**Hand-over note, visit to the limb-fitting clinics**

The clinics lend arms to adults who have lost the right hand below the elbow and are going back to manual work. The arms get knocked, pulled, sweated in and handed back. They want 200 a year.

They want an electric forearm with a hand, in the plain pattern of about 1960: two muscle groups in the stump command one motor, which closes thumb, index and middle finger in a pinch. The other hand sets the wrist.

**What it must do**
- Carry 0.5 kg in the hand.
- Pinch a 20 mm object with at least 15 N, open to 75 mm between the tips, and close fully within 2 s.
- Keep its grip with the muscles relaxed or the battery flat. The other hand must then be able to free it with no more than 160 N on any driven digit. The same pull or a knock must not harm the drive.
- Turn 90 degrees each way at the wrist and hold any setting against 0.8 N m.

**Fit**
- Nothing may be worn elsewhere on the body: no straps, no belt pack.
- Each socket follows the clinic's cast. On the reference cast the stump ends 330 mm (±10) short of where the fingertips belong.
- At most 95 mm across the knuckles, for sleeves. It should look and feel like a five-fingered hand.
- At most 1.3 kg as worn.

**Supply**
- 12 V, with a drive rated at 3 W, to suit their test benches.
- 400 grips on a charge, then full again in 10 hours overnight, without opening the arm.
- Their chargers give 24 V through a three-pole M8 A plug (IEC 61076-2-104).

**Service**
- Each arm comes with a spare hand mechanism, complete with its drive. The clinic swaps it with hand tools and moves the soft covering across.
- Sweat must not reach the electronics.

---

## What the loads come to

Half a kilogram is 4.9 N. Between two soft surfaces even an 11 N pinch holds that at a friction of 4.9 / (2 × 11) = 0.22. The harder case is the wearer's other hand. With the thumb loaded 55 mm from its pivot, 160 N makes 8.8 N m. The overload device must slip below that, yet above the torque of a normal grip. I aim at 6.5 N m.

The grip must stay without current, so something in the drive has to lock. A locked drive can't yield to a knock, so the part that yields must sit between the lock and the digits.

## Where the motor, battery and stump go

The gloved hand reaches 161 mm ahead of the wrist disc. That leaves about 170 mm between wrist and stump for a 92 mm battery, with the amplifier behind it.

| Choice | Option | At the brief's limits | Result |
|---|---|---|---|
| Motor | Lengthwise, between wrist and finger frame | 25 mm tube, 40 mm long | chosen |
| | Across the palm | Motor 24 + coupling 9 + gearbox 19 + frame 24 = 76 mm. A 95 mm hand is 88 mm inside, so 12 mm is left for ring and little finger, whose carrier needs 34 | too wide |
| | In the forearm | The spare hand would lack its drive | fails the brief |
| Lock | Fine screw and nut | Lead angle 3.3° holds by friction | chosen |
| | Gear train | Six pairs of 37:11 for 3 N m, and it runs back | needs a brake |
| Overload | Clutch at the motor | The locked screw shields it from the digits | never slips |
| | Clutch in the thumb's hub | Sees every driven digit | chosen |

## From motor to fingertip

The 20 mm motor runs at 8,000 rpm free and gives 14 mN m stalled. A rubber jaw coupling and two helical pairs of 11 and 37 teeth (module 0.4, 10 mm centres) reduce it 11.3 to 1. They turn an M5 screw of 0.8 mm lead.

- **Speed:** 8,000 / 11.3 / 60 × 0.8 = 9.4 mm/s. The nut's 13.8 mm stroke takes 1.5 s.
- **Force:** limited to 0.7 A, the motor gives 9.3 mN m. With gears at 85 % and screw at 25 %, the nut pulls 2π × 89 × 0.25 / 0.8 = about 175 N.
- **Pinch:** near a 20 mm block the thumb's hub gets 3.2 N m, and the soft covering takes about 0.4. The levers are 52 mm at the thumb and 76 mm at the fingers, whose linkage ratio is 0.86. So 2.8 / (0.052 + 0.86 × 0.076) = 24 N. I count on 20 N after pivot friction. Wide open the same sum gives about 14 N, or 11 N after pivot friction.

The nut's trunnions work in slots of two steel cheeks on the thumb's hub. A coupler runs from the thumb lever's tail to a cross post in the finger levers, so thumb (44°) and fingers (50°) close on each other. The thumb stands midway between index and middle finger.

Two thrust bearings take the screw's load, one each way, rated 830 and 590 N at rest. Small ball bearings carry side load only.

## One clutch behind all the digits

Three disc springs in series clamp the lined hub between the cheeks with 970 N. The linings run from 15 to 22 mm diameter: 2 × 970 × 0.375 × 9.25 mm = 6.7 N m. The nut then sees about 6.7 / 0.017 = 394 N, below the smaller thrust bearing's 590 N.

The coupler's pin sits in the lever, not in the cheeks, so the fingers are behind the clutch too. A flat on the hub's bush keys both cheeks, so slipping can't unscrew the clutch nut.

Ring and little finger are coil-spring wires on a carrier pinned to the finger axle. They give way to whatever the pinch holds.

## Wrist

One 25 × 37 × 7 bearing carries the hand. Four nested wave springs press a friction washer on the bearing's ring with 240 N: 240 × 0.25 × 17.75 mm = 1.07 N m. A pin stops the turn at 90° each way, so the motor's lead is never twisted off. Its slack is coiled behind the wrist.

## Socket, covering and wiring

The inner socket grips above the elbow. Its wall stands in by up to 8 mm, 17 mm before a rolled brim, and that replaces straps. Two electrode sets sit in the wall, and their leads pass through silicone seals.

The charger's M8 socket is on the forearm. The wrist uses a coaxial barrel plug, so the charger can't be plugged into a hand. The main switch joins the battery to the drive or to the charger, never to both.

## Materials and processes at 200 a year

Hands come in pairs, so most mechanism pieces run to 400 or 800. That suits turning, milling and laser cutting. Only the soft skins need moulds.

| Pieces | Material | Process and what it asks |
|---|---|---|
| Forearm shell, inner socket, palm block, electrode holders | PA12 | powder printed; each socket follows its own cast |
| Gear housing and cover, hatch | aluminium 6061-T6 | milled; shaft bores on parallel axes |
| Hatch gasket | closed-cell foam, 1.5 mm | cut from self-adhesive sheet |
| Pinion shafts | 42CrMo4 | turned and hobbed; ends below the tooth root |
| First wheel / second wheel | phenolic laminate / C45 | hobbed |
| Screw, guide rod, cross post | 42CrMo4 | turned |
| Nut, pivot bushes | phosphor bronze | turned, milled |
| Side plates / finger levers | S235, 2 mm / C45, 4 mm | laser cut, holes finished after; one plate bent |
| Thumb lever / cheeks | 7075-T6 / 42CrMo4 | milled / laser cut |
| Motor tube, friction nut | brass C360 | turned |
| Hand shell, glove | silicone | moulded over a form, peeled off |

Motor, battery, bearings, springs, switch, connectors and standard screws are bought.

## Assembly and swapping a hand

The gearbox is closed first, then the motor in its tube goes on. The nut and guide rod follow, then the ulnar plate, thumb, middle finger, coupler, radial plate and index finger. The wrist comes last. Once its leads are soldered on, the terminal strip is varnished and the motor tube's lead slot filled with neutral-cure silicone. The amplifier, varnished except on its plugs' contacts, goes in through the battery bay, with its plugs put on outside. The hatch's gasket is stuck on its ledge before the battery goes in.

To swap a hand, the clinic peels off glove and shell, undoes two screws and drives out one spring pin to move the palm block and wire fingers across, loosens three M3 set screws and pulls the plug.

## Check against the brief

The model that follows doesn't yet have four changes named below: the stops for the digits, a coupler, finger axle and cross post strong enough for the hardest slip and knock, the boot on the switch window, and the charging socket's cap and sealing ring. All four hold up its release, as each answers a need of the brief.

- **Stump to fingertips, 330 ± 10 mm:** met, about 334 mm.
- **Knuckles, 95 mm:** met, 82 mm.
- **Mass, 1.3 kg:** estimated at 1.14 kg (1.59 kg with the spare hand, less 0.45). To be weighed.
- **Payload, 0.5 kg:** met by calculation for a load held near its centre, also wide open.
- **Pinch, 15 N at 20 mm:** about 20 N. To be tested in the glove.
- **Opening, 75 mm:** met, about 90 mm.
- **Closing, 2 s:** met at 12 V, with about 1.6 s against the covering. On a nearly empty battery, at 10 V before the series diode, it might take just over 2 s. Below 11 V the amplifier therefore only opens the hand, going by the voltage while the digits run free, since each start and hard grip pulls it down for a moment; at 11 V closing takes about 1.6 × 12 / (11 - 0.7) = 1.9 s. To be tested; if it takes over 2 s, the 11 V limit must rise.
- **Grip without power:** met by calculation; the screw locks while its friction stays above tan 3.3° × cos 30° = 0.05, and its 25 % stands for about 0.15. Knocks and MoS2 paste can lower that, so the lock must be tested greased and shaken.
- **Freeing it, 160 N:** about 120 N on the thumb and 130 N on shut fingers. To be tested, since the lining friction of 0.375 is assumed: above 0.46 the shut fingers would need over 160 N, and the clutch springs must be eased.
- **Drive unharmed by a pull or knock:** missed for a hard knock at the end of the clutch's slip. Until then the nut sees about 394 N, against the bearing's 590 N. To be tested. The thumb can slip only 3° past open and 4.5° past shut before the linkage meets solid stops, so a hard knock there is not covered. Past shut, bare steel stops on the side plates must catch the finger levers before the guide rod is hit, at the cost of some of that slip; past open the skin leaves no room for any, so coupler and finger axle must be made strong enough. The blow that all these have to take must be worked out and tested.
- **Wrist, ±90° and 0.8 N m:** range met; 1.07 N m rests on an assumed friction of 0.25. To be tested.
- **12 V, 3 W:** met, 2.9 W motor. Gripping draws 8.4 W for up to 2 s, and starting 12 W for a moment; ask the clinics whether their benches can give that.
- **400 grips:** 0.3 Ah is 1,080 C. At about 1.5 C a grip and release, with some standby, that is roughly 600, less what the 11 V limit leaves in the pack. To be tested.
- **Recharge in 10 hours:** not shown yet. At the gentle 30 mA an empty pack would need 14 hours. A regulator on the amplifier board therefore holds 46 mA, which takes 0.3 Ah × 1.4 / 0.046 A = 9.1 hours. The factor 1.4 is assumed; if the cells need more than 1.5, the current must rise. A timer ends the charge after 10 hours, since full cells shouldn't take that current for long. A pack put on half full is full hours before the timer stops, so check with the cells' maker that they stand 46 mA until then.
- **Nothing worn elsewhere:** no strap or pack is drawn, but the brim's hold isn't shown. It must carry (1.14 + 0.5) × 9.81 = 16 N, and pulls besides; to be tried on wearers.
- **Five-fingered look and feel:** all five digits are there; the clinics must judge the feel.
- **Two muscle groups on one motor, M8 charger, spare hand, hand tools:** met.
- **Sweat:** missed at the switch window, which is open. It needs a rubber boot that follows the slider's 4 mm without pulling it back; its shape must be worked out and tried. The charging socket is open too while unplugged, and needs a cap, and a sealing ring under its flange. On the stump's side the socket and its lead seals keep sweat out. The hatch lies on a foam gasket. At about 0.04 N/mm² the foam on the two long ledges presses with 2 × 1.7 × 105 × 0.04 = 14 N, which would bow a PA12 hatch by 2 mm between tongue and screws; the aluminium one bows by 0.05 mm. In the hand, sealant in the motor tube's lead slot and varnish on the terminal strip back up the glove, but the rest of the mechanism has no other seal, so a torn glove must be replaced at once. The amplifier is varnished too.

Weak spots:
- After a hard grip the rotor's run-on may leave up to 280 N on the nut. Full current for 60 ms gives 118 N mm at the screw. Freeing 300 N at a friction of 0.2 needs 300 × 2.24 × tan 9.7° = 115 N mm. A dry screw would stick, so it needs its MoS2 paste. At 10 V the torque falls to 118 × 10 / 12 = 98 N mm, and the hardest grips may then have to be freed by the other hand.
- If one shut finger alone takes the slip load, the cross post's root sees about 810 MPa. It needs tempered steel; 42CrMo4 then yields at about 900 MPa. A tenth more lining friction uses that up, so the root must be sized for the highest slip load, and tested.
- After a slip the wearer must run the nut to its end and push the digits after it.

design.py (build123d, millimetres) builds the pieces and their assembly, and ends with product, the parts list, where each made piece names the folder of its shop programs. Its other words: bodies: what moves as one, the first standing still; joins: how the copies of a body hold; joints: a tree, each at 0 in the pose drawn; holds_by: the pair that keeps a setting, or hand, or load; stops: copies that meet at the end of a range; loops: pins that close a linkage; couples: gears, screws, belts and cables; cables: drawn only; order: each copy with the way it comes from, and how far; show: about six seconds of the product at work; stands: false if it is held, hung or bolted down; mounted: what a wall, door or bench holds; beside: lies by the product; bends: pressed aside as the other moves; limbs: a latch, tab or flap that bends as part of its piece; yearly: how many are made in a year; spec: the ratings, loads, sizes and flows of such a product; turn: leaves its place by turning; drives: what moves each axis; tools: tool points with their payload. Part 1 of 4:

FILE: design.py
"""The arm's own axes start at the front face of the wrist disc: X toward the elbow, Y toward the little finger, Z out of the back of the hand."""
import functools
import math

from build123d import *


AXIS_HEIGHT, ARM_ROLL, ARM_LEAN, ROLL = 31.1, -3.5, 0.7, 42
SPARE_X, SPARE_Y, SPARE_YAW, SPARE_LEAN, SPARE_CLOSED = 345, -106, -15, -2.2, 24

# Fits
PRESS, DRIVE, KNURL, RUN = 0.02, 0.03, 0.08, 0.03  # on the shaft's diameter; a drive fit (u6 in H7) or a knurl carries torque
RADIAL_BUSH_PRESS = 0.025  # r6 in H7
CLEARANCE = {2: 2.4, 2.5: 2.9, 3: 3.4, 4: 4.5}
PITCH = {2: 0.4, 2.5: 0.45, 3: 0.5, 4: 0.7, 5: 0.8}
SCREW, DOWEL, DOWEL_DEPTH, TIP_PIN, CARRIER_PIN, LEAD_IN = 2.5, 2.5, 5, 2, 1.5, 0.3
DOWEL_TIGHT, DOWEL_SLIP, BEARING_GRIP, REAR_GRIP = DOWEL - PRESS, DOWEL + PRESS, 0.015, 0.008  # reamed under or over size; outer rings sit in N7 seats

# Wrist
DISC_D, DISC_T, DISC_GROOVE_D, DISC_GROOVE = 50, 4, 48, (1, 3)  # the hand shell's bead locks in the groove
HUB_D, HUB_BORE, HUB_END, HUB_PITCH, HUB_THREAD_FROM = 25, 19, 24.5, 1, 16
WRIST_BEARING, WRIST_BEARING_X = (25, 37, 7), 5  # 6805
KEYWAY_W, KEYWAY_DEPTH, KEYWAY_FROM = 4, 1.5, 14.4
RING_D, RING_FRONT, RING_REAR, RING_LIP = 42, 4.6, 14.5, 33.5
RING_GROOVE_D, RING_GROOVE_X, RING_GROOVE_W = 40.4, 10.5, 4.15
FRICTION_D, FRICTION_T, SHIM_T = 37.5, 1.5, 0.5
WAVE_D, WAVE_BORE, WAVE_T, WAVE_HIGH, WAVES = 35, 25.3, 0.4, 1.2, 4  # 2.1 high when free; nested they press with 240 N, and the wrist slips at 1.1 N m
FRICTION_NUT_D, FRICTION_NUT_L, NUT_LOCK_AT, NUT_TURN = 37, 8.5, 5, 60
NUT_DIMPLES, DIMPLE, DIMPLES_AT, NUT_NOTCHES, NOTCH, NOTCH_R = 24, (1.5, 0.5), 3.5, 6, (4, 1.5), 17.5  # a grip for the fingers, and notches for a hook spanner
SPRING_ROOM = (WAVE_D + 0.4, 2)  # in the nut's face
WAVE_X = RING_REAR + FRICTION_T + SHIM_T
FRICTION_NUT_X = WAVE_X + WAVE_HIGH + (WAVES - 1) * WAVE_T - SPRING_ROOM[1]
STOP_PIN, STOP_R, STOP_STEP, WRIST_RANGE = 2, 22.2, 2.6, 90
CUP_D, CUP_BORE, CUP_SPIGOT_D, CUP_END, CUP_SCREW_ANGLES = 49, 39, 44, 36, (30, 150, 270)
LEAD_HOLE_Y, LEAD_HOLE_D, SLEEVE_BORE, SLEEVE_D, SLEEVE_L = -7, 3.5, 2.3, 3.6, 5
CAP_T, CAP_WELL, SOCKET_THREAD, SOCKET_FLANGE_T, SOCKET_L, PLUG_D, PLUG_L = 6, 14, 8, 2, 13, 5.5, 20  # coaxial socket in the hub

# Drive: three shafts side by side
SCREW_Y, GEAR_CENTRES = -12, 10
LAY_Y, MOTOR_Y = SCREW_Y + GEAR_CENTRES, SCREW_Y + 2 * GEAR_CENTRES
MODULE, PINION_TEETH, WHEEL_TEETH, SHIFT, BACKLASH = 0.4, 11, 37, 0.3, 0.04
HELIX = math.degrees(math.acos(MODULE * (PINION_TEETH + WHEEL_TEETH) / 2 / GEAR_CENTRES))
MOTOR_D, MOTOR_L, MOTOR_SHAFT, MOTOR_X = 20, 24, 2, -30
TUBE_D, TUBE_SUNK, TUBE_FLOOR, FLANGE_D, FLANGE_T, FLANGE_R, FLANGE_ANGLES = 25, 1, 4, 36, 3, 15, (0, 110, 250)
FLOOR_SCREWS = [(3, 5.5), (3, -5.5), (6.8, 0)]
SLOT_ANGLE, SLOT_X, SLOT_L, SLOT_W = 135, -8.5, 10, 4
STRIP_ANGLE, STRIP_X, STRIP_FLAT, STRIP_SEAT, MOTOR_SCREW_X = 225, -30.5, 12.2, 9, -12
LEAD_LOOP = [(-12, 190, 1), (-17, 226, 0.8), (-13, 268, 1), (-6, 312, 2.5), (-7, 355, 1), (-15, 40, 0.8), (-25, 90, 1)]  # x, angle, height above the tube
STRIP_W, STRIP_L, STRIP_FOOT, STRIP_PADS, BOARD_T = 7.6, 31, 3.5, (12, 16.5, 21, 25.5), 1.6
STRIP_WASHER = (2.2, 5, 0.3)  # ISO 7089 M2; it keeps the screw's tip off the motor
COVER_X, COVER_T = -39, 4
PILOT_BORE, REAR_BOSS_D, BOSS_H, FLANGE_FLAT, FLANGE_RECESS = 12, 11, 3.5, 14, 9.5  # on the cover: a ring that centres the motor tube, and the rear bearing's boss
CASE_X, CASE_DEPTH, CASE_FLANGE_T = COVER_X - COVER_T, 15, 5
CASE_FRONT = CASE_X - CASE_DEPTH
FRAME_INSIDE, PLATE_T = 20, 2
RADIAL_Y, ULNAR_Y = SCREW_Y - FRAME_INSIDE / 2, SCREW_Y + FRAME_INSIDE / 2  # inner faces of the side plates
CASE_Y1, CASE_Z0, CASE_Z1 = 13.5, -11.5, 18
CASE_SCREW, CASE_DOWELS = (-10, 14), [(-18.8, -8.3), (16.6, 12.3)]
WHEEL_ROOM, PINION_ROOM, FIRST_DEPTH, SECOND_DEPTH = 17, 10.5, 3.5, 7.2
JOURNAL, FIRST_SEAT, SECOND_SEAT, WHEEL_W, END_PLAY = 3, 3.5, 4, 3, 0.15
GEAR_BUSH, GEAR_BUSH_FLANGE = (3, 6, 4), (9, 1.5)  # sintered
FRONT_BEARING, REAR_BEARING = (5, 11, 3), (3, 7, 3)  # 618/5 and 683 carry the lead screw's side load only
FRONT_THRUST, REAR_THRUST, THRUST_PLAY = (5, 10, 4), (3, 8, 3.5), 0.1  # F5-10M and F3-8M take its thrust, 830 and 590 N at rest
COUPLING_D, COUPLING_BODY, JAW_L, JAW_W, JAW_R, SPIDER_T = 11, 2.7, 2, 2.5, 3, 2
COUPLING_X = COVER_X + 0.2
SCREW_D, SCREW_LEAD, SCREW_END, COLLAR_D, COLLAR_T, NECK_D = 5, 0.8, -83.5, 7, 0.6, 3.7
END_BUSH, END_JOURNAL, LUG_X, LUG_R, LUG_ROOT = (3, 4.5, 3), 2.9, -87, 4, (-1.5, 6.5)  # the screw's far end runs in a dry bush, in a lug of the ulnar plate
GUIDE_D, GUIDE_Z, GUIDE_THREAD, GUIDE_HEAD_D, GUIDE_HEAD_T, GUIDE_HOLE = 4, 8, 5, 8, 1.8, 4.1
GUIDE_RELIEF = (2.3, -1.1)
SCREW_HOLE, REAR_LIP = 8, 5.5
NUT_L, NUT_W, NUT_Z0, NUT_Z1, TRUNNION_D, TRUNNION_L, TRUNNION_AHEAD = 9, 7.4, -4, 11.5, 3.5, 12, 1.5
BUMPER_BORE, BUMPER_D, BUMPER_T = 3.9, 7.5, 2

# Linkage, seen from the thumb's side: X, Z
FINGER_PIVOT, THUMB_PIVOT = (-79, 19), (-76, -17)
AXLE, RADIAL_JOURNAL, LINK_PIN, BUSH_D, RADIAL_BUSH_D, LEVER_GAP = 4, 6, 4, 6, 8, 1
LEVER_SEAT = 5  # of axle and cross post in both finger levers, and of the post in the coupler
BARREL_D, BUSH_PROUD, AXLE_PLAY = 8, 0.2, 0.1  # the radial bush locates the finger axle, between its barrel and the index lever
THUMB_RANGE, SLOT_OFFSET = (-19.5, 24.5), 2  # open and shut; the cheeks' slots stand behind the pivot
FORCED_RANGE = (-22.5, 29)  # with the clutch slipping, the coupler meets the finger axle's barrel, or the cross post the guide rod's head
FINGER_CRANK, THUMB_CRANK, THUMB_CRANK_ANGLE, TAIL_R, COUPLER_L, COUPLER_T, COUPLER_BACK_R = 13, 14.5, 12, 3.8, 42.5, 3, 20
FINGER_T, FINGER_PITCH, FINGER_BEND, FINGER_REACH, FINGER_DROOP = 4, 22, (-47, 0), 23, 38
WEB_W, WEB_DEPTH = 3, 0.8
THUMB_HUB_T, THUMB_T, THUMB_HUB_END, THUMB_BLADE_FROM, THUMB_ANGLE, THUMB_REACH, CHEEK_T = 6, 4, 16.5, 11.5, 216, 45.5, 2
# Overload clutch, between the nut and all five digits: three disc springs in series, 970 N over 0.75 of travel, clamp the thumb's lined hub between two unpainted cheeks; 0.1 of wear leaves 850 N.
# A grip asks 3 to 3.8 N m of it. It slips either way at about 6.5 N m: 120 N on the thumb, 45 N on the open fingers, 80 N half open, and the nut then carries 390 N at most.
# To set it right again, run the nut to its end and push the digits after it. Screw and guide get stiff MoS2 paste, and no oil
CLUTCH_D, LINING_BORE, LINING_T, LINING_LUG = 22, 15, 1, 2
CLUTCH_BORE, CLUTCH_PITCH, CLUTCH_HEAD_D, CLUTCH_NUT, CLUTCH_FLAT, CHEEK_PLAY = 8, 0.75, 10, (10, 2), 3.3, 0.08  # a flat on the bush keys both cheeks, so that slipping can't loosen its nut, which is set one turn past snug
CLUTCH_SPRING, CLUTCH_CONE, CLUTCH_SPRINGS = (8.2, 16, 0.9), 0.1, 3  # DIN 2093 A 16; the cone is 0.35 high when free
FINGER_TIP, THUMB_TIP = (10, 13), (11, 18)  # across and long
TIP_SOCKET, TIP_PIN_FROM, TIP_PLAY = 7.5, 2.5, 0.1
AXLE_HEAD, AXLE_HEAD_T, HEAD_SLOT = 8.5, 1.8, (1.5, 0.8)
AXLE_SCREW_L, AXLE_SCREW_RELIEF, THUMB_AXLE_HEAD, POST_D = 5, (1.9, -0.9), 7, 5.5
BOSS_SCREW, BOSS_THREAD, PLATE_DOWELS = (-54, 12.5), 6.2, [(-46, 14.5), (-54, -8.3)]
PLATE_HOLES = [(-72, 6, 4), (-69, 17, 3), (-51, 1, 4), (-43, 0, 2.5), (-41, 15.5, 2.5)]
BRACKET_SCREWS, BRACKET_DOWELS, BRACKET_Y1, BRACKET_Z0, BRACKET_Z1, BEND_R = [(5.5, -6.5), (5.5, 11)], [(10, -7.5), (10, 13)], 13, -11, 17, 2
PALM_XS, PALM_LOW, PALM_FOOT, PALM_POCKET, PALM_SCREWS = (-49, -63.5, -74), -11, 3.5, (23, 9, 13, 17), [(-67.5, 5), (-67.5, 14)]  # the block that fills the palm beside the frame
INDEX_Y = RADIAL_Y - PLATE_T - LEVER_GAP  # inner face of the index lever
MIDDLE_Y = INDEX_Y + FINGER_PITCH
THUMB_Y = (INDEX_Y + MIDDLE_Y - FINGER_T) / 2  # the thumb closes midway between the two fingers
CLUTCH_HALF = THUMB_HUB_T / 2 + LINING_T + CHEEK_T
COUPLER_Y = SCREW_Y - CLUTCH_HALF - 0.5
AXLE_END, CARRIER_D, CARRIER_Y0, CARRIER_Y1, CARRIER_PIN_Y, CARRIER_BORE_L = 10, 8, 1.2, 30, 6, 10
CARRIER_JOURNAL, EYE_R, EYE_PLAY, EYE_FOOT = (5, 5.5), 4.3, 0.3, (10, 23)  # the carrier's outer end runs in an eye of the palm block
# Ring and little finger are torsion springs, 13 N mm a degree: they lie on what the hand holds with 5 N at 20 degrees, and spring back from 50
WIRE_D, WIRE_HOLE, WIRE_ROOT, WIRE_ROOT_ANGLE, COIL_R, COILS, COIL_PITCH, WIRE_BEND_R = 1.8, 1.85, 9, 165, 4.5, 4, 1.85, 10
WIRES = {"ring": (16, -1, 185, 21, 43, 24), "little": (34, 1, 196, 7, 26, 22)}  # Y, the way the coil runs, the leg's heading, straight, bend angle, straight
PAD_D, PAD_BORE, PAD_L = 8, 1.7, 16

FOREARM_ROWS = [(22, 27.5, -28, 29.5), (30, 28, -28.5, 30.5), (45, 28.5, -27, 32), (64, 29, -26, 35), (98, 30, -26, 40.5), (136, 32, -26, 47), (168, 35, -26.5, 54),
                (190, 38.5, -28, 58.5), (213, 42.5, -27.5, 66.5), (234, 45, -24, 76), (256, 46, -19.5, 85), (280, 46.5, -13.5, 95), (330, 47, 1, 115)]
SHELL_FRONT, SHELL_REAR, SHELL_WALL, LINER_WALL, GLUE_GAP = 24, 326, 2, 2.4, 0.1
LINER_TIP, LINER_FROM, LINER_DRAW = 170, 208, 19  # the stump's end, where the walls meet, and the slope of the way in
# The brim: angle round the arm, x, and how far the socket is drawn in before it. It closes from 85 to 69 above the elbow's condyles and hooks over its point
BRIM = [(0, 309, 5), (20, 300, 7), (40, 289, 8), (55, 278, 7), (68, 267, 3), (77, 255, 0), (81, 240, 0), (85, 225, 0), (93, 216, 0), (105, 212, 0), (120, 211, 0), (135, 212, 0),
        (144, 217, 0), (150, 230, 0), (153, 245, 0), (157, 256, 0), (166, 264, 2), (180, 275, 6), (200, 287, 8), (225, 300, 6), (250, 309, 4), (280, 314, 4), (315, 317, 4), (340, 315, 4), (360, 309, 5)]
BRIM_R, GRIP_CREST, GRIP_SLOPE = 2.3, 17, 24  # the brim is rolled; the crest lies so far before it, and runs out so far toward the stump's end
BRIM_STEPS, PER_DEGREE = 64, 0.8  # mm a degree round the elbow
HATCH_X, HATCH_Y, HATCH_Z, HATCH_SLOPE = 58, -33, -2, 5
HATCH_L, HATCH_H, HATCH_T, HATCH_LEDGE, HATCH_SUNK, HATCH_SCREWS = 120, 27, 3, 2, 1.6, [(114.5, 8.5), (114.5, -8.5)]
GASKET_T = 0.8  # foam, 1.5 thick when free, let into the hatch's ledge
BAY_FROM, BAY_H, BAY_SHELF, BATTERY_AT = 9, 23.6, 3.5, 61.5  # the pack's ends lie on two shelves, between which the amplifier goes in
BATTERY, FOAM_T, FOAM_PAD, FOAM_PITCH = (92, 21, 21), 3, (14, 16), 76  # the pads stand near the hatch's ends, so that it stays flat
PULL_TAB = (24, 11, 0.3)
BOARD_CORNER = 1
BOARD_SUNK, BOARD_L, BOARD_W, BOARD_HOLES = 44, 84, 23, [(-38.2, 0), (38.2, 0)]
PLUGS = {"motor": (-36.5, 7.6, 9.8), "battery": (-37, -7.6, 8), "switch": (-14, 8, 8), "charge": (-12.5, -8, 5.6), "extensor": (37.3, 7.6, 5.6), "flexor": (37.3, -7.6, 5.6)}  # x, y, height
SWITCH_ANGLE, SWITCH_X, WINDOW_L, WINDOW_W, SWITCH_SCREWS, SWITCH_SUNK, SWITCH_TRAVEL = 123, 82, 15, 6, 24, 3.4, 4
SWITCH_EARS = (SWITCH_SCREWS + 5, 7, 1.2)
CHARGE_X, CHARGE_ANGLE, CHARGE_WELL, CHARGE_BOSS = 100, 25, 14, (18, 6)  # the charging socket, on the far side
INLET_FLANGE, INLET_THREAD, INLET_PITCH, INLET_TAIL, INLET_CUPS, INLET_NUT = (13, 3), 10, 0.75, 12, 3, (12, 2.5)  # M8 A to IEC 61076-2-104: the charger's plug can't enter the hand's barrel socket
ELECTRODE_X, ELECTRODE_ANGLES = 229, (39, 219)
HOLDER, HOLDER_BACK_R, HOLDER_SUNK = (24, 17, 2.4), 44, 1  # its back follows the socket's wall
BAR, BAR_PITCH, BAR_SUNK = (13, 3, 1.5), 8, 1  # the bars lie across the muscle's fibres, and stand 1.9 at most above the wall
LEAD_D, TUNNEL_D, TUNNEL_END, SEAL_D, SEAL_L = 1.5, 2, 196, 2.2, 6

GLOVE_WALL, CUFF_EDGE, HAND_WALL, CUFF_XS = 1.5, 0.9, 2, (64, 52, 39, 26)
HOUSING_EDGES = [200, 164]  # where the cuff is drawn over the battery housing
WRIST_ROWS = [(15, 28, -27.5, 29), (8.5, 26.3, -26.3, 26.3), (3.5, 28, -28, 28.2), (-1, 27.9, -28, 27.9), (-8, 26, -27, 25)]
SHELL_STRETCH, SHELL_PLAY = 0.2, 0.1  # the hand shell's collar on the wrist disc
# Palm: twelve points a section, from the thumb's side over the back of the hand; the thumb grows out where one is missing
PALM_RINGS = [
    [(-22, -29, -1), (-22, -26, 14), (-22, -15, 23), (-22, 1, 26), (-22, 16, 22), (-22, 27, 12), (-22, 32, -2), (-23, 28, -16), (-23, 15, -26), (-22, 1, -28.5), (-22, -14, -27), (-22, -25, -16)],
    [(-38, -33, 1), (-38, -29, 22), (-38, -15, 26), (-38, 2, 27), (-38, 19, 24), (-38, 32, 15), (-38, 37, 2), (-38, 31, -12), (-38, 16, -23.5), (-38, 1, -29), (-38, -15, -31), (-38, -29, -20)],
    [(-55, -35, 3), (-55, -32, 25), (-55, -15, 29), (-55, 3, 29), (-55, 21, 27), (-55, 36, 20), (-55, 41, 7), (-55, 34, -4), (-55, 20, -16), (-55, 6, -25), (-55, -8, -31), (-55, -29, -22)],
    [(-72, -36, 3), (-72, -35, 28), (-72, -16, 31), (-72, 5, 31), (-72, 24, 30), (-72, 40, 26), (-72, 45, 13), (-72, 37, 3), (-72, 22, -4), (-73, 10, -9), (-72, 6, -22), None],
    [(-86, -37, 12), (-86, -34, 30), (-86, -16, 32), (-86, 6, 31), (-84, 25, 29), (-82, 40, 27), (-82, 45, 16), (-84, 39, 7), (-87, 24, 5), (-89, 9, 3), (-91, -5, -3), (-91, -25, -3)],
    [(-98, -37, 22), (-98, -32, 32), (-98, -16, 30), (-98, 6, 29), (-94, 25, 26), (-91, 39, 25), (-92, 43, 16), (-94, 38, 8), (-99, 25, 11), (-104, 6, 13), (-103, -16, 10), (-100, -32, 10)],
]
WEBS = [(-105, -16, 22), (-105, 6, 21), (-99, 25, 18)]
# In the narrow forks between the fingers the walls lie toward the wrist: a point of the outside, and the steps from it to the inside of the glove and of the hand shell
FORKS = [(WEBS[0], (4, 0, -1), (6.5, 0, -1)), (WEBS[1], (4.5, 0, -0.5), (7, 0, -1.5)), (WEBS[2], (3.8, -0.8, 1), (5.1, -1.2, 0.5)),
         (PALM_RINGS[-1][4], (2.8, -0.5, -1.3), (3, -1, -3.5)), (PALM_RINGS[-1][8], (2, -0.5, 2), (4.2, -0.5, 3)), (PALM_RINGS[-1][9], (1.5, 0.5, 1.5), (3.5, 0.5, 3.5))]
# Digits: rows of middle point, half width and half height; then the tip
DIGITS = [
    ([(-111, -27, 22, 10, 10.5), (-124, -27, 20, 9.5, 10), (-138, -27, 11, 9, 9.5), (-149, -27, 2, 8.8, 8.8), (-156, -27, -3, 7.5, 7)], (-161, -27, -7)),
    ([(-113, -5, 22, 10, 10.5), (-126, -5, 19, 9.5, 10), (-137, -5, 10.5, 9, 9.5), (-146.5, -5, 2, 9, 9.2), (-152.5, -5, -3.5, 8, 8.2)], (-156.5, -5, -8)),
    ([(-110, 16, 19, 9, 9.5), (-120, 16, 14, 8.5, 9), (-127, 16, 7, 8, 8), (-134, 16, -1, 7.7, 7.7), (-138, 16, -6, 6, 6)], (-141, 16, -10)),
    ([(-101, 34, 16, 8, 8.5), (-108, 34, 11, 7.7, 7.7), (-113, 34, 6, 7.7, 7.7), (-118, 34, 1, 7.5, 7.5), (-122, 34, -2, 5.5, 5.5)], (-124, 34, -5)),
]
THUMB_DIGIT = ([(-81.5, -13.5, -22.5, 20, 14.5), (-92.5, THUMB_Y + 1.5, -30, 13, 11.5), (-104.5, THUMB_Y, -37.8, 9.8, 9.5), (-114.5, THUMB_Y, -45, 9.3, 9.3), (-121.5, THUMB_Y, -50.3, 8.7, 8.5)], (-127, THUMB_Y, -54.3))


def polar(radius, angle, centre=(0, 0)):
    return centre[0] + radius * math.cos(math.radians(angle)), centre[1] + radius * math.sin(math.radians(angle))


def heading(a, b):
    return math.degrees(math.atan2(b[1] - a[1], b[0] - a[0]))


def linkage(closed):
    """With the thumb closed by so many degrees: the fingers' crank angle, the coupler's two pins and the nut's X."""
    tail = polar(THUMB_CRANK, THUMB_CRANK_ANGLE - closed, THUMB_PIVOT)
    span = math.dist(tail, FINGER_PIVOT)
    crank = heading(FINGER_PIVOT, tail) - math.degrees(math.acos((FINGER_CRANK ** 2 + span ** 2 - COUPLER_L ** 2) / (2 * FINGER_CRANK * span)))
    nut = THUMB_PIVOT[0] + (SLOT_OFFSET - THUMB_PIVOT[1] * math.sin(math.radians(closed))) / math.cos(math.radians(closed))
    return crank, polar(FINGER_CRANK, crank, FINGER_PIVOT), tail, nut


POST = polar(FINGER_CRANK, linkage(0)[0])  # from the finger pivot
FINGER_END = polar(FINGER_REACH, 180 + FINGER_DROOP, FINGER_BEND)
THUMB_END, TAIL = polar(THUMB_REACH, THUMB_ANGLE), polar(THUMB_CRANK, THUMB_CRANK_ANGLE)
FINGER_WEB = [(-25, 1.6), FINGER_BEND, polar(FINGER_REACH - 9, 180 + FINGER_DROOP, FINGER_BEND)]
THUMB_WEB = [polar(THUMB_BLADE_FROM + 3, THUMB_ANGLE), polar(THUMB_REACH - 8, THUMB_ANGLE)]
NUT_OPEN, NUT_CLOSED = (linkage(closed)[3] for closed in THUMB_RANGE)
GUIDE_L = round(CASE_FRONT - NUT_OPEN + NUT_L / 2 - TRUNNION_AHEAD + BUMPER_T, 1)
TUBE_L = TUBE_SUNK - COVER_X
FLANGE_SCREWS = [polar(FLANGE_R, a, (MOTOR_Y, 0)) for a in FLANGE_ANGLES]
ABOVE = (Align.CENTER, Align.CENTER, Align.MIN)
BELOW = (Align.CENTER, Align.CENTER, Align.MAX)


# ---- Sketches that many pieces share

def half_section(corners):
    """Half the section of a turned piece. A corner is (diameter, z), and may add a chamfer or, negative, a radius."""
    with BuildSketch() as section:
        Polygon([(d / 2, z) for d, z, *_ in corners], align=None)
        for d, z, size in (c for c in corners if len(c) > 2):
            corner = section.vertices().sort_by_distance((d / 2, z, 0))[0]
            chamfer(corner, size) if size > 0 else fillet(corner, -size)
    return section.sketch


def turn(corners, mode=Mode.ADD):
    revolve(Plane.XZ * half_section(corners), Axis.Z, mode=mode)


def round_outline(circles):
    """An outline that runs anticlockwise round circles (x, y, r), tangent to each; a negative r is an inside corner."""
    sides = [heading(a, b) - math.degrees(math.acos((a[2] - b[2]) / math.dist(a[:2], b[:2]))) for a, b in zip(circles, circles[1:] + circles[:1])]
    with BuildSketch() as outline:
        with BuildLine():
            for k, (c, after) in enumerate(zip(circles, circles[1:] + circles[:1])):
                sweep = (sides[k] - sides[k - 1]) % 360 - 360 * (c[2] < 0)
                if c[2]:
                    ThreePointArc(*(polar(c[2], sides[k - 1] + sweep * t, c) for t in (0, 0.5, 1)))
                Line(polar(c[2], sides[k], c), polar(after[2], sides[k], after))
        make_face()
    return outline.sketch


def groove_outline(spots, width):
    with BuildSketch() as groove:
        for a, b in zip(spots, spots[1:]):
            SlotCenterPoint(((a[0] + b[0]) / 2, (a[1] + b[1]) / 2), b, width)
    return groove.sketch


def radial(angle, radius, z):
    """A place on a round piece's side; its z points outward."""
    return Plane((*polar(radius, angle), z), x_dir=(0, 0, 1), z_dir=(*polar(1, angle), 0)).location


def drill(places, d, depth=None):
    """Holes that start at the places and run down their z; a blind one ends in the drill's point."""
    with Locations(*places):
        Cylinder(d / 2, depth or 60, align=BELOW, mode=Mode.SUBTRACT)
        if depth:
            with Locations((0, 0, -depth)):
                Cone(0, d / 2, 0.3 * d, align=BELOW, mode=Mode.SUBTRACT)


def tap(places, d, depth):
    """Blind threads; the core hole runs three pitches further."""
    drill(places, d - PITCH[d], depth + 3 * PITCH[d])
    with Locations(*places):
        Cylinder(d / 2, depth, align=BELOW, mode=Mode.SUBTRACT)


def lead_in(places, d):
    """Chamfers the mouths of holes."""
    with Locations(*places):
        Cone(d / 2 - LEAD_IN, d / 2 + LEAD_IN, 2 * LEAD_IN, align=BELOW, mode=Mode.SUBTRACT)


def head_slot(z):
    with Locations((0, 0, z)):
        Box(20, *HEAD_SLOT, align=BELOW, mode=Mode.SUBTRACT)


def tip_diameter(teeth, shift):
    return MODULE * (teeth / math.cos(math.radians(HELIX)) + 2 + 2 * shift)


def helix_lead(teeth):
    return math.pi * MODULE * teeth / math.sin(math.radians(HELIX))


def helical_teeth(teeth, shift, z0, z1, hand):
    """Involute teeth from z0 to z1; half way along, one points to +x."""
    pitch_r = MODULE * teeth / math.cos(math.radians(HELIX)) / 2
    pressure = math.atan(math.tan(math.radians(20)) / math.cos(math.radians(HELIX)))
    base_r, tip_r, root_r = pitch_r * math.cos(pressure), tip_diameter(teeth, shift) / 2, pitch_r - MODULE * (1.25 - shift)
    involute = lambda r: math.tan(a := math.acos(min(base_r / r, 1))) - a
    half = lambda r: math.degrees((math.pi / 2 + 2 * shift * math.tan(math.radians(20))) / teeth - BACKLASH / pitch_r / 2 + involute(pitch_r) - involute(r))
    radii, twist = [root_r + (tip_r - root_r) * k / 4 for k in range(5)], hand * 360 * (z1 - z0) / helix_lead(teeth)
    with BuildSketch(Plane.XY.offset(z0)) as section:
        with BuildLine():
            for k in range(teeth):
                middle = 360 * k / teeth - twist / 2
                Spline([polar(r, middle - half(r)) for r in radii])
                ThreePointArc([polar(tip_r, middle + side * half(tip_r)) for side in (-1, 0, 1)])
                Spline([polar(r, middle + half(r)) for r in radii[::-1]])
                ThreePointArc([polar(root_r, middle + a) for a in (half(root_r), 180 / teeth, 360 / teeth - half(root_r))])
        make_face()
    return Solid.extrude_linear_with_rotation(section.sketch.face(), (0, 0, z0), (0, 0, z1 - z0), twist)


# ---- Wrist

WRIST_DISC = [(0, 0), (DISC_D, 0, 0.4), (DISC_D, DISC_GROOVE[0]), (DISC_GROOVE_D, DISC_GROOVE[0]), (DISC_GROOVE_D, DISC_GROOVE[1]), (DISC_D, DISC_GROOVE[1]),
              (DISC_D, DISC_T, 0.4), (28.5, DISC_T), (28.5, WRIST_BEARING_X), (HUB_D + 0.01, WRIST_BEARING_X),
              (HUB_D + 0.01, KEYWAY_FROM - 2), (HUB_D - RUN, KEYWAY_FROM - 1.5), (HUB_D - RUN, HUB_END, 0.7), (HUB_BORE, HUB_END, 0.4), (HUB_BORE, DISC_T), (0, DISC_T)]
BEARING_RING = [(WRIST_BEARING[1] - BEARING_GRIP, RING_FRONT, 0.3), (RING_D - RUN, RING_FRONT, 0.3), (RING_D - RUN, RING_GROOVE_X - RING_GROOVE_W / 2), (RING_GROOVE_D, RING_GROOVE_X - RING_GROOVE_W / 2),
                (RING_GROOVE_D, RING_GROOVE_X + RING_GROOVE_W / 2), (RING_D - RUN, RING_GROOVE_X + RING_GROOVE_W / 2), (RING_D - RUN, RING_REAR, 0.4), (RING_LIP, RING_REAR),
                (RING_LIP, WRIST_BEARING_X + WRIST_BEARING[2]), (WRIST_BEARING[1] - BEARING_GRIP, WRIST_BEARING_X + WRIST_BEARING[2])]
FRICTION_NUT = [(HUB_D, SPRING_ROOM[1], 0.3), SPRING_ROOM, (SPRING_ROOM[0], 0), (FRICTION_NUT_D, 0, 0.2), (FRICTION_NUT_D, FRICTION_NUT_L, 1), (HUB_D, FRICTION_NUT_L, 0.3)]
WRIST_CUP = [(RING_D, RING_FRONT, 0.3), (CUP_D, RING_FRONT, 0.3), (CUP_D, SHELL_FRONT), (CUP_SPIGOT_D, SHELL_FRONT), (CUP_SPIGOT_D, CUP_END, 0.6), (CUP_BORE, CUP_END),
             (CUP_BORE, RING_REAR), (RING_D, RING_REAR)]
CAP_SEAT = CAP_T + 1 - SOCKET_FLANGE_T  # the socket lies flush in a well
HUB_CAP = [(SOCKET_THREAD, 0, 0.4), (HUB_BORE + 2 * PRESS, 0, 0.6), (HUB_BORE + 2 * PRESS, CAP_T), (HUB_D - 3, CAP_T), (HUB_D - 3, CAP_T + 1, 0.3), (CAP_WELL, CAP_T + 1, 0.3),
           (CAP_WELL, CAP_SEAT), (SOCKET_THREAD, CAP_SEAT, 0.4)]
NUT_LOCK_HOLE = radial(0, FRICTION_NUT_D / 2, NUT_LOCK_AT)
DIMPLES = [radial(360 * k / NUT_DIMPLES, FRICTION_NUT_D / 2, DIMPLES_AT) for k in range(1, NUT_DIMPLES)]
NOTCHES = [[polar(r, 360 * (k + 0.5) / NUT_NOTCHES) for r in (NOTCH_R + NOTCH[0], NOTCH_R)] for k in range(NUT_NOTCHES)]
UNDER = Rot(180, 0, 0)  # a place on a piece's underside


def make_wrist_disc():
    with BuildPart() as disc:
        turn(WRIST_DISC)
        with Locations((MOTOR_Y, 0)):
            Cylinder(TUBE_D / 2, TUBE_SUNK, align=ABOVE, mode=Mode.SUBTRACT)  # pilot for the motor tube
        drill([(*p, DISC_T) for p in FLOOR_SCREWS], CLEARANCE[SCREW])
        drill([(LEAD_HOLE_Y, 0, DISC_T)], LEAD_HOLE_D)
        drill([(0, STOP_R, DISC_T)], STOP_PIN)
        with BuildSketch(radial(0, HUB_D / 2 - KEYWAY_DEPTH, HUB_END)):  # keyway for the friction washer's tab
            SlotCenterToCenter(2 * (HUB_END - KEYWAY_FROM), KEYWAY_W)
        extrude(amount=KEYWAY_DEPTH + 1, mode=Mode.SUBTRACT)
    return disc.part


def make_bearing_ring():
    with BuildPart() as ring:
        turn(BEARING_RING)
    return ring.part


def make_friction_washer():
    with BuildPart() as washer:
        with BuildSketch():
            Circle(FRICTION_D / 2)
            Circle(HUB_D / 2 + 0.2, mode=Mode.SUBTRACT)
            with Locations((HUB_D / 2, 0)):
                Rectangle(2 * KEYWAY_DEPTH - 0.5, KEYWAY_W - 0.3)  # tab
        extrude(amount=FRICTION_T)
    return washer.part


def make_friction_nut():
    with BuildPart() as nut:
        turn(FRICTION_NUT)
        for notch in NOTCHES:
            extrude(Pos(0, 0, FRICTION_NUT_L) * groove_outline(notch, NOTCH[0]), amount=NOTCH[1], dir=(0, 0, -1), mode=Mode.SUBTRACT)
        with Locations(*DIMPLES):
            Cylinder(DIMPLE[0] / 2, DIMPLE[1], align=BELOW, mode=Mode.SUBTRACT)
        drill([NUT_LOCK_HOLE], 3, 7)
    return nut.part


def make_hub_cap():
    with BuildPart() as cap:
        turn(HUB_CAP)
    return cap.part


def make_wrist_cup():
    with BuildPart() as cup:
        turn(WRIST_CUP)
        with Locations((0, -STOP_PIN / 2, RING_FRONT)):
            Box(2 * CUP_D, CUP_D, STOP_STEP, align=(Align.CENTER, Align.MIN, Align.MIN), mode=Mode.SUBTRACT)  # the stop pin swings here
        drill([radial(a, CUP_D / 2, RING_GROOVE_X) for a in CUP_SCREW_ANGLES], 3, 5)
    return cup.part


# ---- Motor tube and gearbox

MOTOR_SEAT = MOTOR_X + MOTOR_L - COVER_X
MOTOR_TUBE = [(MOTOR_D + 0.05, 0, 0.4), (FLANGE_D, 0, 0.3), (FLANGE_D, FLANGE_T, 0.3), (TUBE_D - RUN, FLANGE_T), (TUBE_D - RUN, TUBE_L, 0.3), (0, TUBE_L), (0, TUBE_L - TUBE_FLOOR),
              (MOTOR_D - 2, TUBE_L - TUBE_FLOOR), (MOTOR_D - 2, MOTOR_SEAT), (MOTOR_D + 0.05, MOTOR_SEAT)]
COUPLING_HUB = [(MOTOR_SHAFT, 0, LEAD_IN), (COUPLING_D, 0), (COUPLING_D, COUPLING_BODY + JAW_L), (MOTOR_SHAFT, COUPLING_BODY + JAW_L)]
PINION_D, WHEEL_D = tip_diameter(PINION_TEETH, SHIFT), tip_diameter(WHEEL_TEETH, -SHIFT)
# Along the three shafts z is 0 at the face where housing and cover meet
FIRST_PINION = (-FIRST_DEPTH + END_PLAY, -END_PLAY)
FIRST_WHEEL = (-END_PLAY - WHEEL_W, -END_PLAY)
SECOND_PINION = (-SECOND_DEPTH + END_PLAY, FIRST_WHEEL[0])
SECOND_WHEEL = (-SECOND_DEPTH + COLLAR_T, -SECOND_DEPTH + COLLAR_T + WHEEL_W)
PINION_SHAFT = [(0, -FIRST_DEPTH - GEAR_BUSH[2]), (JOURNAL - RUN, -FIRST_DEPTH - GEAR_BUSH[2], 0.3), (JOURNAL - RUN, FIRST_PINION[0]), (PINION_D, FIRST_PINION[0]), (PINION_D, FIRST_PINION[1]),
                (JOURNAL - RUN, FIRST_PINION[1]), (JOURNAL - RUN, COUPLING_X - CASE_X), (MOTOR_SHAFT + PRESS, COUPLING_X - CASE_X),
                (MOTOR_SHAFT + PRESS, COUPLING_X - CASE_X + COUPLING_BODY, 0.3), (0, COUPLING_X - CASE_X + COUPLING_BODY)]
LAYSHAFT = [(0, -SECOND_DEPTH - GEAR_BUSH[2]), (JOURNAL - RUN, -SECOND_DEPTH - GEAR_BUSH[2], 0.3), (JOURNAL - RUN, SECOND_PINION[0]), (PINION_D, SECOND_PINION[0]), (PINION_D, SECOND_PINION[1]),
            (FIRST_SEAT + KNURL, SECOND_PINION[1]), (FIRST_SEAT + KNURL, FIRST_WHEEL[1]), (JOURNAL - RUN, FIRST_WHEEL[1]), (JOURNAL - RUN, COVER_T - 0.5, 0.3), (0, COVER_T - 0.5)]  # knurled under the laminate wheel
THREAD_END = -CASE_DEPTH - 0.7
REAR_SEAT = COVER_T + BOSS_H - REAR_BEARING[2]
REAR_SHOULDER = 0.1
REAR_THRUST_SEAT = REAR_SHOULDER + REAR_THRUST[2] + THRUST_PLAY
JOURNAL_END = LUG_X + 0.3 - CASE_X  # inside its bush, clear of the hand shell's web
LEAD_SCREW = [(0, JOURNAL_END), (END_JOURNAL, JOURNAL_END, LEAD_IN), (END_JOURNAL, SCREW_END - CASE_X), (SCREW_D - RUN, SCREW_END - CASE_X, 0.6),
              (SCREW_D - RUN, THREAD_END), (SCREW_D, THREAD_END + 0.4), (SCREW_D, -SECOND_DEPTH), (COLLAR_D, -SECOND_DEPTH),
              (COLLAR_D, SECOND_WHEEL[0]), (SECOND_SEAT + DRIVE, SECOND_WHEEL[0]), (SECOND_SEAT + DRIVE, SECOND_WHEEL[1]), (NECK_D, SECOND_WHEEL[1] + 0.4), (NECK_D, REAR_SHOULDER),
              (JOURNAL, REAR_SHOULDER), (JOURNAL, COVER_T + BOSS_H, 0.3), (0, COVER_T + BOSS_H)]
wheel_blank = lambda bore: [(bore, 0, LEAD_IN), (WHEEL_D, 0), (WHEEL_D, WHEEL_W), (bore, WHEEL_W, LEAD_IN)]
GUIDE_ROD = [(0, -GUIDE_THREAD), (3, -GUIDE_THREAD, 0.4), (3, GUIDE_RELIEF[1]), GUIDE_RELIEF, (GUIDE_RELIEF[0], 0), (GUIDE_D - RUN, 0), (GUIDE_D - RUN, GUIDE_L), (GUIDE_HEAD_D, GUIDE_L),
             (GUIDE_HEAD_D, GUIDE_L + GUIDE_HEAD_T, 0.3), (0, GUIDE_L + GUIDE_HEAD_T)]
BUSH_SEATS = [(MOTOR_Y, 0, -FIRST_DEPTH - GEAR_BUSH_FLANGE[1]), (LAY_Y, 0, -SECOND_DEPTH - GEAR_BUSH_FLANGE[1])]  # where the bushes' flanges stop in the housing
GEAR_ROOMS = [(SCREW_Y, 0, WHEEL_ROOM, SECOND_DEPTH), (LAY_Y, 0, WHEEL_ROOM, FIRST_DEPTH), *[(y, z, PINION_ROOM, -floor) for y, z, floor in BUSH_SEATS], (SCREW_Y, GUIDE_Z, 5, SECOND_DEPTH)]
BUSH_AXES = [seat[:2] for seat in BUSH_SEATS]
CASE_BODY = [(RADIAL_Y + 1, CASE_Z0 + 1, 1), (CASE_Y1 - 3, CASE_Z0 + 3, 3), (CASE_Y1 - 4, CASE_Z1 - 4.5, 4), (RADIAL_Y + 1, CASE_Z1 - 1, 1)]
CASE_FACE = [CASE_BODY[0], (-9, CASE_Z0 - 4, -4), (MOTOR_Y, 0, FLANGE_D / 2), CASE_BODY[3]]


def make_motor_tube():
    with BuildPart() as tube:
        turn(MOTOR_TUBE)
        drill([(*polar(FLANGE_R, a), FLANGE_T) for a in FLANGE_ANGLES], CLEARANCE[SCREW])
        drill([(y - MOTOR_Y, z, TUBE_L) for y, z in FLOOR_SCREWS], SCREW, TUBE_FLOOR)
        with Locations((-FLANGE_FLAT - FLANGE_D / 2, 0)):
            Box(FLANGE_D, FLANGE_D, FLANGE_T, align=ABOVE, mode=Mode.SUBTRACT)  # clears the rear bearing's boss
        with BuildSketch(radial(SLOT_ANGLE, TUBE_D / 2, SLOT_X - COVER_X)):
            SlotOverall(SLOT_L, SLOT_W)  # the motor's leads come out here
        extrude(amount=-5, mode=Mode.SUBTRACT)
        with Locations(radial(STRIP_ANGLE, STRIP_FLAT, STRIP_X - COVER_X)):
            Box(STRIP_SEAT, 12, 2, align=ABOVE, mode=Mode.SUBTRACT)  # seat of the terminal strip
        drill([radial(STRIP_ANGLE, TUBE_D / 2, STRIP_X - COVER_X)], 2, 4)
        drill([radial(STRIP_ANGLE, TUBE_D / 2, MOTOR_SCREW_X - COVER_X)], SCREW, 4)
    return tube.part


def on_case_side(x, z):
    return Plane((RADIAL_Y, z, x - CASE_X), z_dir=(-1, 0, 0)).location


def on_case_front(y, z):
    return Pos(y, z, -CASE_DEPTH) * UNDER


def make_gear_housing():
    with BuildPart() as housing:
        extrude(round_outline(CASE_FACE), amount=CASE_FLANGE_T, dir=(0, 0, -1))
        extrude(round_outline(CASE_BODY), amount=CASE_DEPTH, dir=(0, 0, -1))
        for y, z, d, depth in GEAR_ROOMS:
            with Locations((y, z)):
                Cylinder(d / 2, depth, align=BELOW, mode=Mode.SUBTRACT)
        with Locations((SCREW_Y, 0)):
            CounterBoreHole(SCREW_HOLE / 2, (FRONT_THRUST[1] + THRUST_PLAY) / 2, SECOND_DEPTH + FRONT_THRUST[2])
        with Locations(on_case_front(SCREW_Y, 0)):
            Cylinder((FRONT_BEARING[1] - BEARING_GRIP) / 2, FRONT_BEARING[2], align=BELOW, mode=Mode.SUBTRACT)
        drill(BUSH_AXES, GEAR_BUSH[1])
        drill([(SCREW_Y, GUIDE_Z)], 3)
        tap([*FLANGE_SCREWS, CASE_SCREW], SCREW, 6)
        tap([on_case_front(*p) for p in BRACKET_SCREWS], SCREW, 5)
        tap([on_case_side(*BOSS_SCREW)], 4, BOSS_THREAD)
        dowels = [*(Pos(*p) for p in CASE_DOWELS), *(on_case_front(*p) for p in BRACKET_DOWELS), *(on_case_side(*p) for p in PLATE_DOWELS)]
        drill(dowels, DOWEL_TIGHT, DOWEL_DEPTH)
        lead_in(dowels, DOWEL)
        lead_in(BUSH_SEATS, GEAR_BUSH[1])
        lead_in([(SCREW_Y, 0, -SECOND_DEPTH)], FRONT_THRUST[1] + THRUST_PLAY)
        lead_in([on_case_front(SCREW_Y, 0)], FRONT_BEARING[1])
    return housing.part


def make_gear_cover():
    top = COVER_T + BOSS_H
    with BuildPart() as cover:
        extrude(round_outline(CASE_FACE), amount=COVER_T, dir=(0, 0, 1))
        with BuildSketch(Plane.XY.offset(COVER_T)):
            with Locations((MOTOR_Y, 0)):
                Circle(MOTOR_D / 2)
                Circle(PILOT_BORE / 2, mode=Mode.SUBTRACT)
            with Locations((SCREW_Y, 0)):
                Circle(REAR_BOSS_D / 2)
        extrude(amount=BOSS_H)
        with Locations((SCREW_Y, 0, top)):
            CounterBoreHole(REAR_LIP / 2, (REAR_BEARING[1] - REAR_GRIP) / 2, REAR_BEARING[2])
        with Locations((SCREW_Y, 0)):
            Cylinder((REAR_THRUST[1] + THRUST_PLAY) / 2, REAR_THRUST_SEAT, align=ABOVE, mode=Mode.SUBTRACT)
        extrude(groove_outline(BUSH_AXES, FLANGE_RECESS), amount=GEAR_BUSH_FLANGE[1], dir=(0, 0, 1), mode=Mode.SUBTRACT)
        drill([(*p, top) for p in BUSH_AXES], GEAR_BUSH[1])
        drill([(*p, COVER_T) for p in (*FLANGE_SCREWS, CASE_SCREW)], CLEARANCE[SCREW])
        drill([(*p, COVER_T) for p in CASE_DOWELS], DOWEL_SLIP)
        lead_in([(SCREW_Y, 0, top)], REAR_BEARING[1])
        lead_in([Pos(SCREW_Y, 0) * UNDER], REAR_THRUST[1] + THRUST_PLAY)
        lead_in([Pos(*p, GEAR_BUSH_FLANGE[1]) * UNDER for p in BUSH_AXES], GEAR_BUSH[1])
        lead_in([Pos(*p) * UNDER for p in CASE_DOWELS], DOWEL)
    return cover.part


def toothed_shaft(blank, span, hand):
    with BuildPart() as shaft:
        turn([(min(d, 3.7), *rest) for d, *rest in blank])
        add(helical_teeth(PINION_TEETH, SHIFT, *span, hand))
    return shaft.part


def make_pinion_shaft():
    return toothed_shaft(PINION_SHAFT, FIRST_PINION, 1)


def make_layshaft():
    return toothed_shaft(LAYSHAFT, SECOND_PINION, -1)


def wheel(hand, bore):
    with BuildPart() as gear:
        add(helical_teeth(WHEEL_TEETH, -SHIFT, 0, WHEEL_W, hand))
        Hole(bore / 2)
        lead_in([UNDER, Pos(0, 0, WHEEL_W)], bore)
    return gear.part


def make_first_wheel():
    return wheel(-1, FIRST_SEAT)


def make_second_wheel():
    return wheel(1, SECOND_SEAT)


def make_lead_screw():
    with BuildPart() as screw:
        turn(LEAD_SCREW)
    return screw.part


def make_coupling_hub():
    with BuildPart() as hub:
        turn(COUPLING_HUB)
        with BuildSketch(Plane.XY.offset(COUPLING_BODY)):
            Circle(COUPLING_D)
            with GridLocations(2 * JAW_R + 4, 0, 2, 1):
                Rectangle(4, JAW_W, mode=Mode.SUBTRACT)  # two jaws are left standing
        extrude(amount=JAW_L, mode=Mode.SUBTRACT)
    return hub.part


def make_coupling_spider():
    with BuildPart() as spider:
        with BuildSketch():
            Circle(COUPLING_D / 2)
            with PolarLocations(JAW_R + 2, 4):
                Rectangle(4, JAW_W, mode=Mode.SUBTRACT)
        extrude(amount=SPIDER_T)
    return spider.part


NUT_BODY = [(TRUNNION_AHEAD + x * (NUT_L / 2 - 0.5), z, 0.5) for x, z in ((-1, NUT_Z0 + 0.5), (1, NUT_Z0 + 0.5), (1, NUT_Z1 - 0.5), (-1, NUT_Z1 - 0.5))]


def on_nut_face(z):
    return Plane((TRUNNION_AHEAD + NUT_L / 2, z, 0), z_dir=(1, 0, 0)).location


def make_drive_nut():
    with BuildPart() as nut:
        extrude(round_outline(NUT_BODY), amount=NUT_W / 2, both=True)
        Cylinder(TRUNNION_D / 2, TRUNNION_L)
        drill([on_nut_face(0)], SCREW_D)
        drill([on_nut_face(GUIDE_Z)], GUIDE_HOLE)
    return nut.part


def make_guide_rod():
    with BuildPart() as rod:
        turn(GUIDE_ROD)
        head_slot(GUIDE_L + GUIDE_HEAD_T)
    return rod.part


def flat_ring(bore, d, thick):
    with BuildPart() as ring:
        Cylinder(d / 2, thick, align=ABOVE)
        Hole(bore / 2)
    return ring.part

def make_lead_sleeve():  # guards the two cores in the wrist disc
    return flat_ring(SLEEVE_BORE, SLEEVE_D, SLEEVE_L)


def make_bumper():
    return flat_ring(BUMPER_BORE, BUMPER_D, BUMPER_T)


# ---- Frame, fingers and thumb

PLATE_FRONT = [(-62, 42, -20), (-75, 20, 5.5), (*FINGER_PIVOT, 6), (-86, -3, -8), (*THUMB_PIVOT, 6)]
RADIAL_PLATE = [(-37, -2, 1), (-37, 18.5, 1), (-53.5, 48.5, -30), *PLATE_FRONT[1:]]
BRACKET_X = CASE_FRONT - PLATE_T - BEND_R  # where the ulnar plate's bend begins
LUG_BEND_X, LUG_BEND_Y = LUG_X + PLATE_T + BEND_R, ULNAR_Y - BEND_R  # where the bend of its lug begins and ends
ULNAR_TOP = [(BRACKET_X - 2, BRACKET_Z1 + 3, -3), *PLATE_FRONT[1:3], (LUG_BEND_X + 0.5, LUG_ROOT[1] + 1, -1)]
ULNAR_BOTTOM = [(LUG_BEND_X + 0.5, LUG_ROOT[0] - 3, -3), PLATE_FRONT[-1], (BRACKET_X - 2, BRACKET_Z0 - 3, -3)]
ULNAR_PLATE = [(BRACKET_X, BRACKET_Z0, 0), (BRACKET_X, BRACKET_Z1, 0), *ULNAR_TOP, (LUG_BEND_X, LUG_ROOT[1], 0), (LUG_BEND_X, LUG_ROOT[0], 0), *ULNAR_BOTTOM]
LUG = [(LUG_BEND_Y, LUG_ROOT[0], 0), (LUG_BEND_Y, LUG_ROOT[1], 0), (LUG_BEND_Y - 1, LUG_ROOT[1] - 2, 2), (SCREW_Y + 0.5, GUIDE_Z, -GUIDE_HEAD_D / 2 - 0.4), (SCREW_Y, -0.4, LUG_R),
       (LUG_BEND_Y - 1, LUG_ROOT[0] - 3, -3)]  # Y, Z
tang = lambda end, angle, side: (*polar(2.5 * side, angle - 90, polar(2, angle, end)), 0.5)
FINGER_LEVER = [(0, 0, 5.5), (-15, 34.4, -30), (-28, -6.5, 12), (-45, -4, 7.7), tang(FINGER_END, 180 + FINGER_DROOP, 1), tang(FINGER_END, 180 + FINGER_DROOP, -1),
                (-44, -9.3, -6), (-27, -12, -10), (POST[0], POST[1] + 0.6, LEVER_SEAT / 2 + 2.6)]
THUMB_HUB, THUMB_ROOTS = (0, 0, CLUTCH_D / 2), [(*polar(17.5, THUMB_ANGLE + side * 41), -6) for side in (-1, 1)]  # the hub is as wide as the clutch
THUMB_LEVER = [(*TAIL, TAIL_R), THUMB_HUB, THUMB_ROOTS[0], tang(THUMB_END, THUMB_ANGLE, 1), tang(THUMB_END, THUMB_ANGLE, -1), THUMB_ROOTS[1], THUMB_HUB]
THUMB_BLADE = SCREW_Y - THUMB_Y  # from the middle of its hub
CHEEK_SLOT_W, CHEEK_SLOT_FROM, CHEEK_SLOT_R, CHEEK_TOP = TRUNNION_D + 0.1, 14.9, 1.5, 20.7
PIN_RELIEF = (*polar(THUMB_CRANK, THUMB_CRANK_ANGLE + THUMB_RANGE[1] - FORCED_RANGE[0]), -LINK_PIN / 2 - 0.5)  # the coupler's pin comes so far when the shut hand is forced open
CHEEK = [THUMB_HUB, PIN_RELIEF, (SLOT_OFFSET + 3.3, CHEEK_TOP - 4, 1.8), (SLOT_OFFSET + 3, CHEEK_TOP - 1, 1), (SLOT_OFFSET - 2.5, CHEEK_TOP - 1, 1), (-7.8, 12, -3)]
FORCED_OPEN = linkage(FORCED_RANGE[0])
BARREL_AT = polar(-FINGER_CRANK, FORCED_OPEN[0] - heading(*FORCED_OPEN[1:3]))  # seen from the coupler, as it stops there
COUPLER_BACK = BARREL_AT[1] - BARREL_D / 2
COUPLER = [(0, 0, 4), (11, 1.5, 9), (31, -13.5, -12), (COUPLER_L, 0, 3.6), (30, -15, COUPLER_BACK_R), (BARREL_AT[0], COUPLER_BACK + COUPLER_BACK_R, -COUPLER_BACK_R)]  # it arches over the clutch's nut
flanged_bush = lambda bore, d, flange, proud=0, press=PRESS: [(bore, -proud, LEAD_IN), (d + press, -proud, LEAD_IN), (d + press, PLATE_T), (d + 2, PLATE_T), (d + 2, PLATE_T + flange), (bore, PLATE_T + flange, LEAD_IN)]
PIVOT_BUSH, RADIAL_BUSH = flanged_bush(AXLE, BUSH_D, LEVER_GAP - 0.4), flanged_bush(RADIAL_JOURNAL, RADIAL_BUSH_D, LEVER_GAP - AXLE_PLAY, BUSH_PROUD, RADIAL_BUSH_PRESS)  # the first leaves room for the error of the ulnar plate's bend
SPRING_HIGH = CLUTCH_SPRING[2] + CLUTCH_CONE
THUMB_BUSH_END, SPRING_SEAT, FLAT_FROM, CLUTCH_THREAD_FROM = FRAME_INSIDE / 2 - 0.25, -CLUTCH_HALF - CLUTCH_SPRINGS * SPRING_HIGH, -CLUTCH_HALF - 0.5, CLUTCH_HALF - 1
THUMB_BUSH = [(AXLE, -THUMB_BUSH_END, LEAD_IN), (CLUTCH_HEAD_D, -THUMB_BUSH_END), (CLUTCH_HEAD_D, SPRING_SEAT), (CLUTCH_BORE - RUN, SPRING_SEAT),
              (CLUTCH_BORE - RUN, THUMB_BUSH_END, 0.5), (AXLE, THUMB_BUSH_END, LEAD_IN)]
# Axle and post are pressed in the middle lever, from whose ulnar face z runs. The index lever slips onto both, and the axle's screw clamps it
BARREL_END, FINGER_AXLE_END, THUMB_AXLE_GRIP = MIDDLE_Y - RADIAL_Y - BUSH_PROUD - AXLE_PLAY, FINGER_PITCH + FINGER_T - 0.2, FRAME_INSIDE + 2 * PLATE_T + 0.3
FINGER_AXLE = [(0, MIDDLE_Y - AXLE_END), (AXLE - RUN, MIDDLE_Y - AXLE_END, 0.4), (AXLE - RUN, 0), (LEVER_SEAT + DRIVE, 0, LEAD_IN), (LEVER_SEAT + DRIVE, FINGER_T), (BARREL_D, FINGER_T), (BARREL_D, BARREL_END),
               (RADIAL_JOURNAL - RUN, BARREL_END), (RADIAL_JOURNAL - RUN, FINGER_PITCH), (LEVER_SEAT - RUN, FINGER_PITCH), (LEVER_SEAT - RUN, FINGER_AXLE_END, LEAD_IN), (0, FINGER_AXLE_END)]
THUMB_AXLE = [(0, -THUMB_AXLE_GRIP), (AXLE - RUN, -THUMB_AXLE_GRIP, LEAD_IN), (AXLE - RUN, 0), (THUMB_AXLE_HEAD, 0), (THUMB_AXLE_HEAD, AXLE_HEAD_T, -1), (0, AXLE_HEAD_T)]
AXLE_SCREW = [(0, -AXLE_SCREW_L), (SCREW, -AXLE_SCREW_L, 0.4), (SCREW, AXLE_SCREW_RELIEF[1]), AXLE_SCREW_RELIEF, (AXLE_SCREW_RELIEF[0], 0), (AXLE_HEAD, 0), (AXLE_HEAD, AXLE_HEAD_T, -1), (0, AXLE_HEAD_T)]
AXLE_THREAD = AXLE_SCREW_L + 1
POST_SHOULDER, POST_L = MIDDLE_Y - COUPLER_Y - 0.2, FINGER_PITCH + FINGER_T + 0.8
CROSS_POST = [(0, 0), (LEVER_SEAT + DRIVE, 0, 0.3), (LEVER_SEAT + DRIVE, FINGER_T), (POST_D, FINGER_T), (POST_D, POST_SHOULDER), (LEVER_SEAT - RUN, POST_SHOULDER),
              (LEVER_SEAT - RUN, POST_L, -0.8), (0, POST_L)]
CARRIER_L = CARRIER_Y1 - CARRIER_Y0
CARRIER = [(AXLE, 0), (CARRIER_D, 0, 0.3), (CARRIER_D, CARRIER_L, 0.3), (CARRIER_JOURNAL[0], CARRIER_L), (CARRIER_JOURNAL[0], CARRIER_L + CARRIER_JOURNAL[1], 0.5), (0, CARRIER_L + CARRIER_JOURNAL[1]),
           (0, CARRIER_BORE_L + 0.3 * AXLE), (AXLE, CARRIER_BORE_L)]
on_bracket = lambda y, z: Plane((CASE_FRONT, z, ULNAR_Y + PLATE_T - y), z_dir=(1, 0, 0)).location
END_BUSH_SEAT = Plane((LUG_X, 0, ULNAR_Y + PLATE_T - SCREW_Y), z_dir=(-1, 0, 0)).location
dowel_slot = lambda dowels: [polar(side * 0.4, heading(*dowels), dowels[1]) for side in (-1, 1)]  # the second dowel only keeps a plate from turning
DOWEL_SLOT, BRACKET_SLOT = dowel_slot(PLATE_DOWELS), dowel_slot(BRACKET_DOWELS)
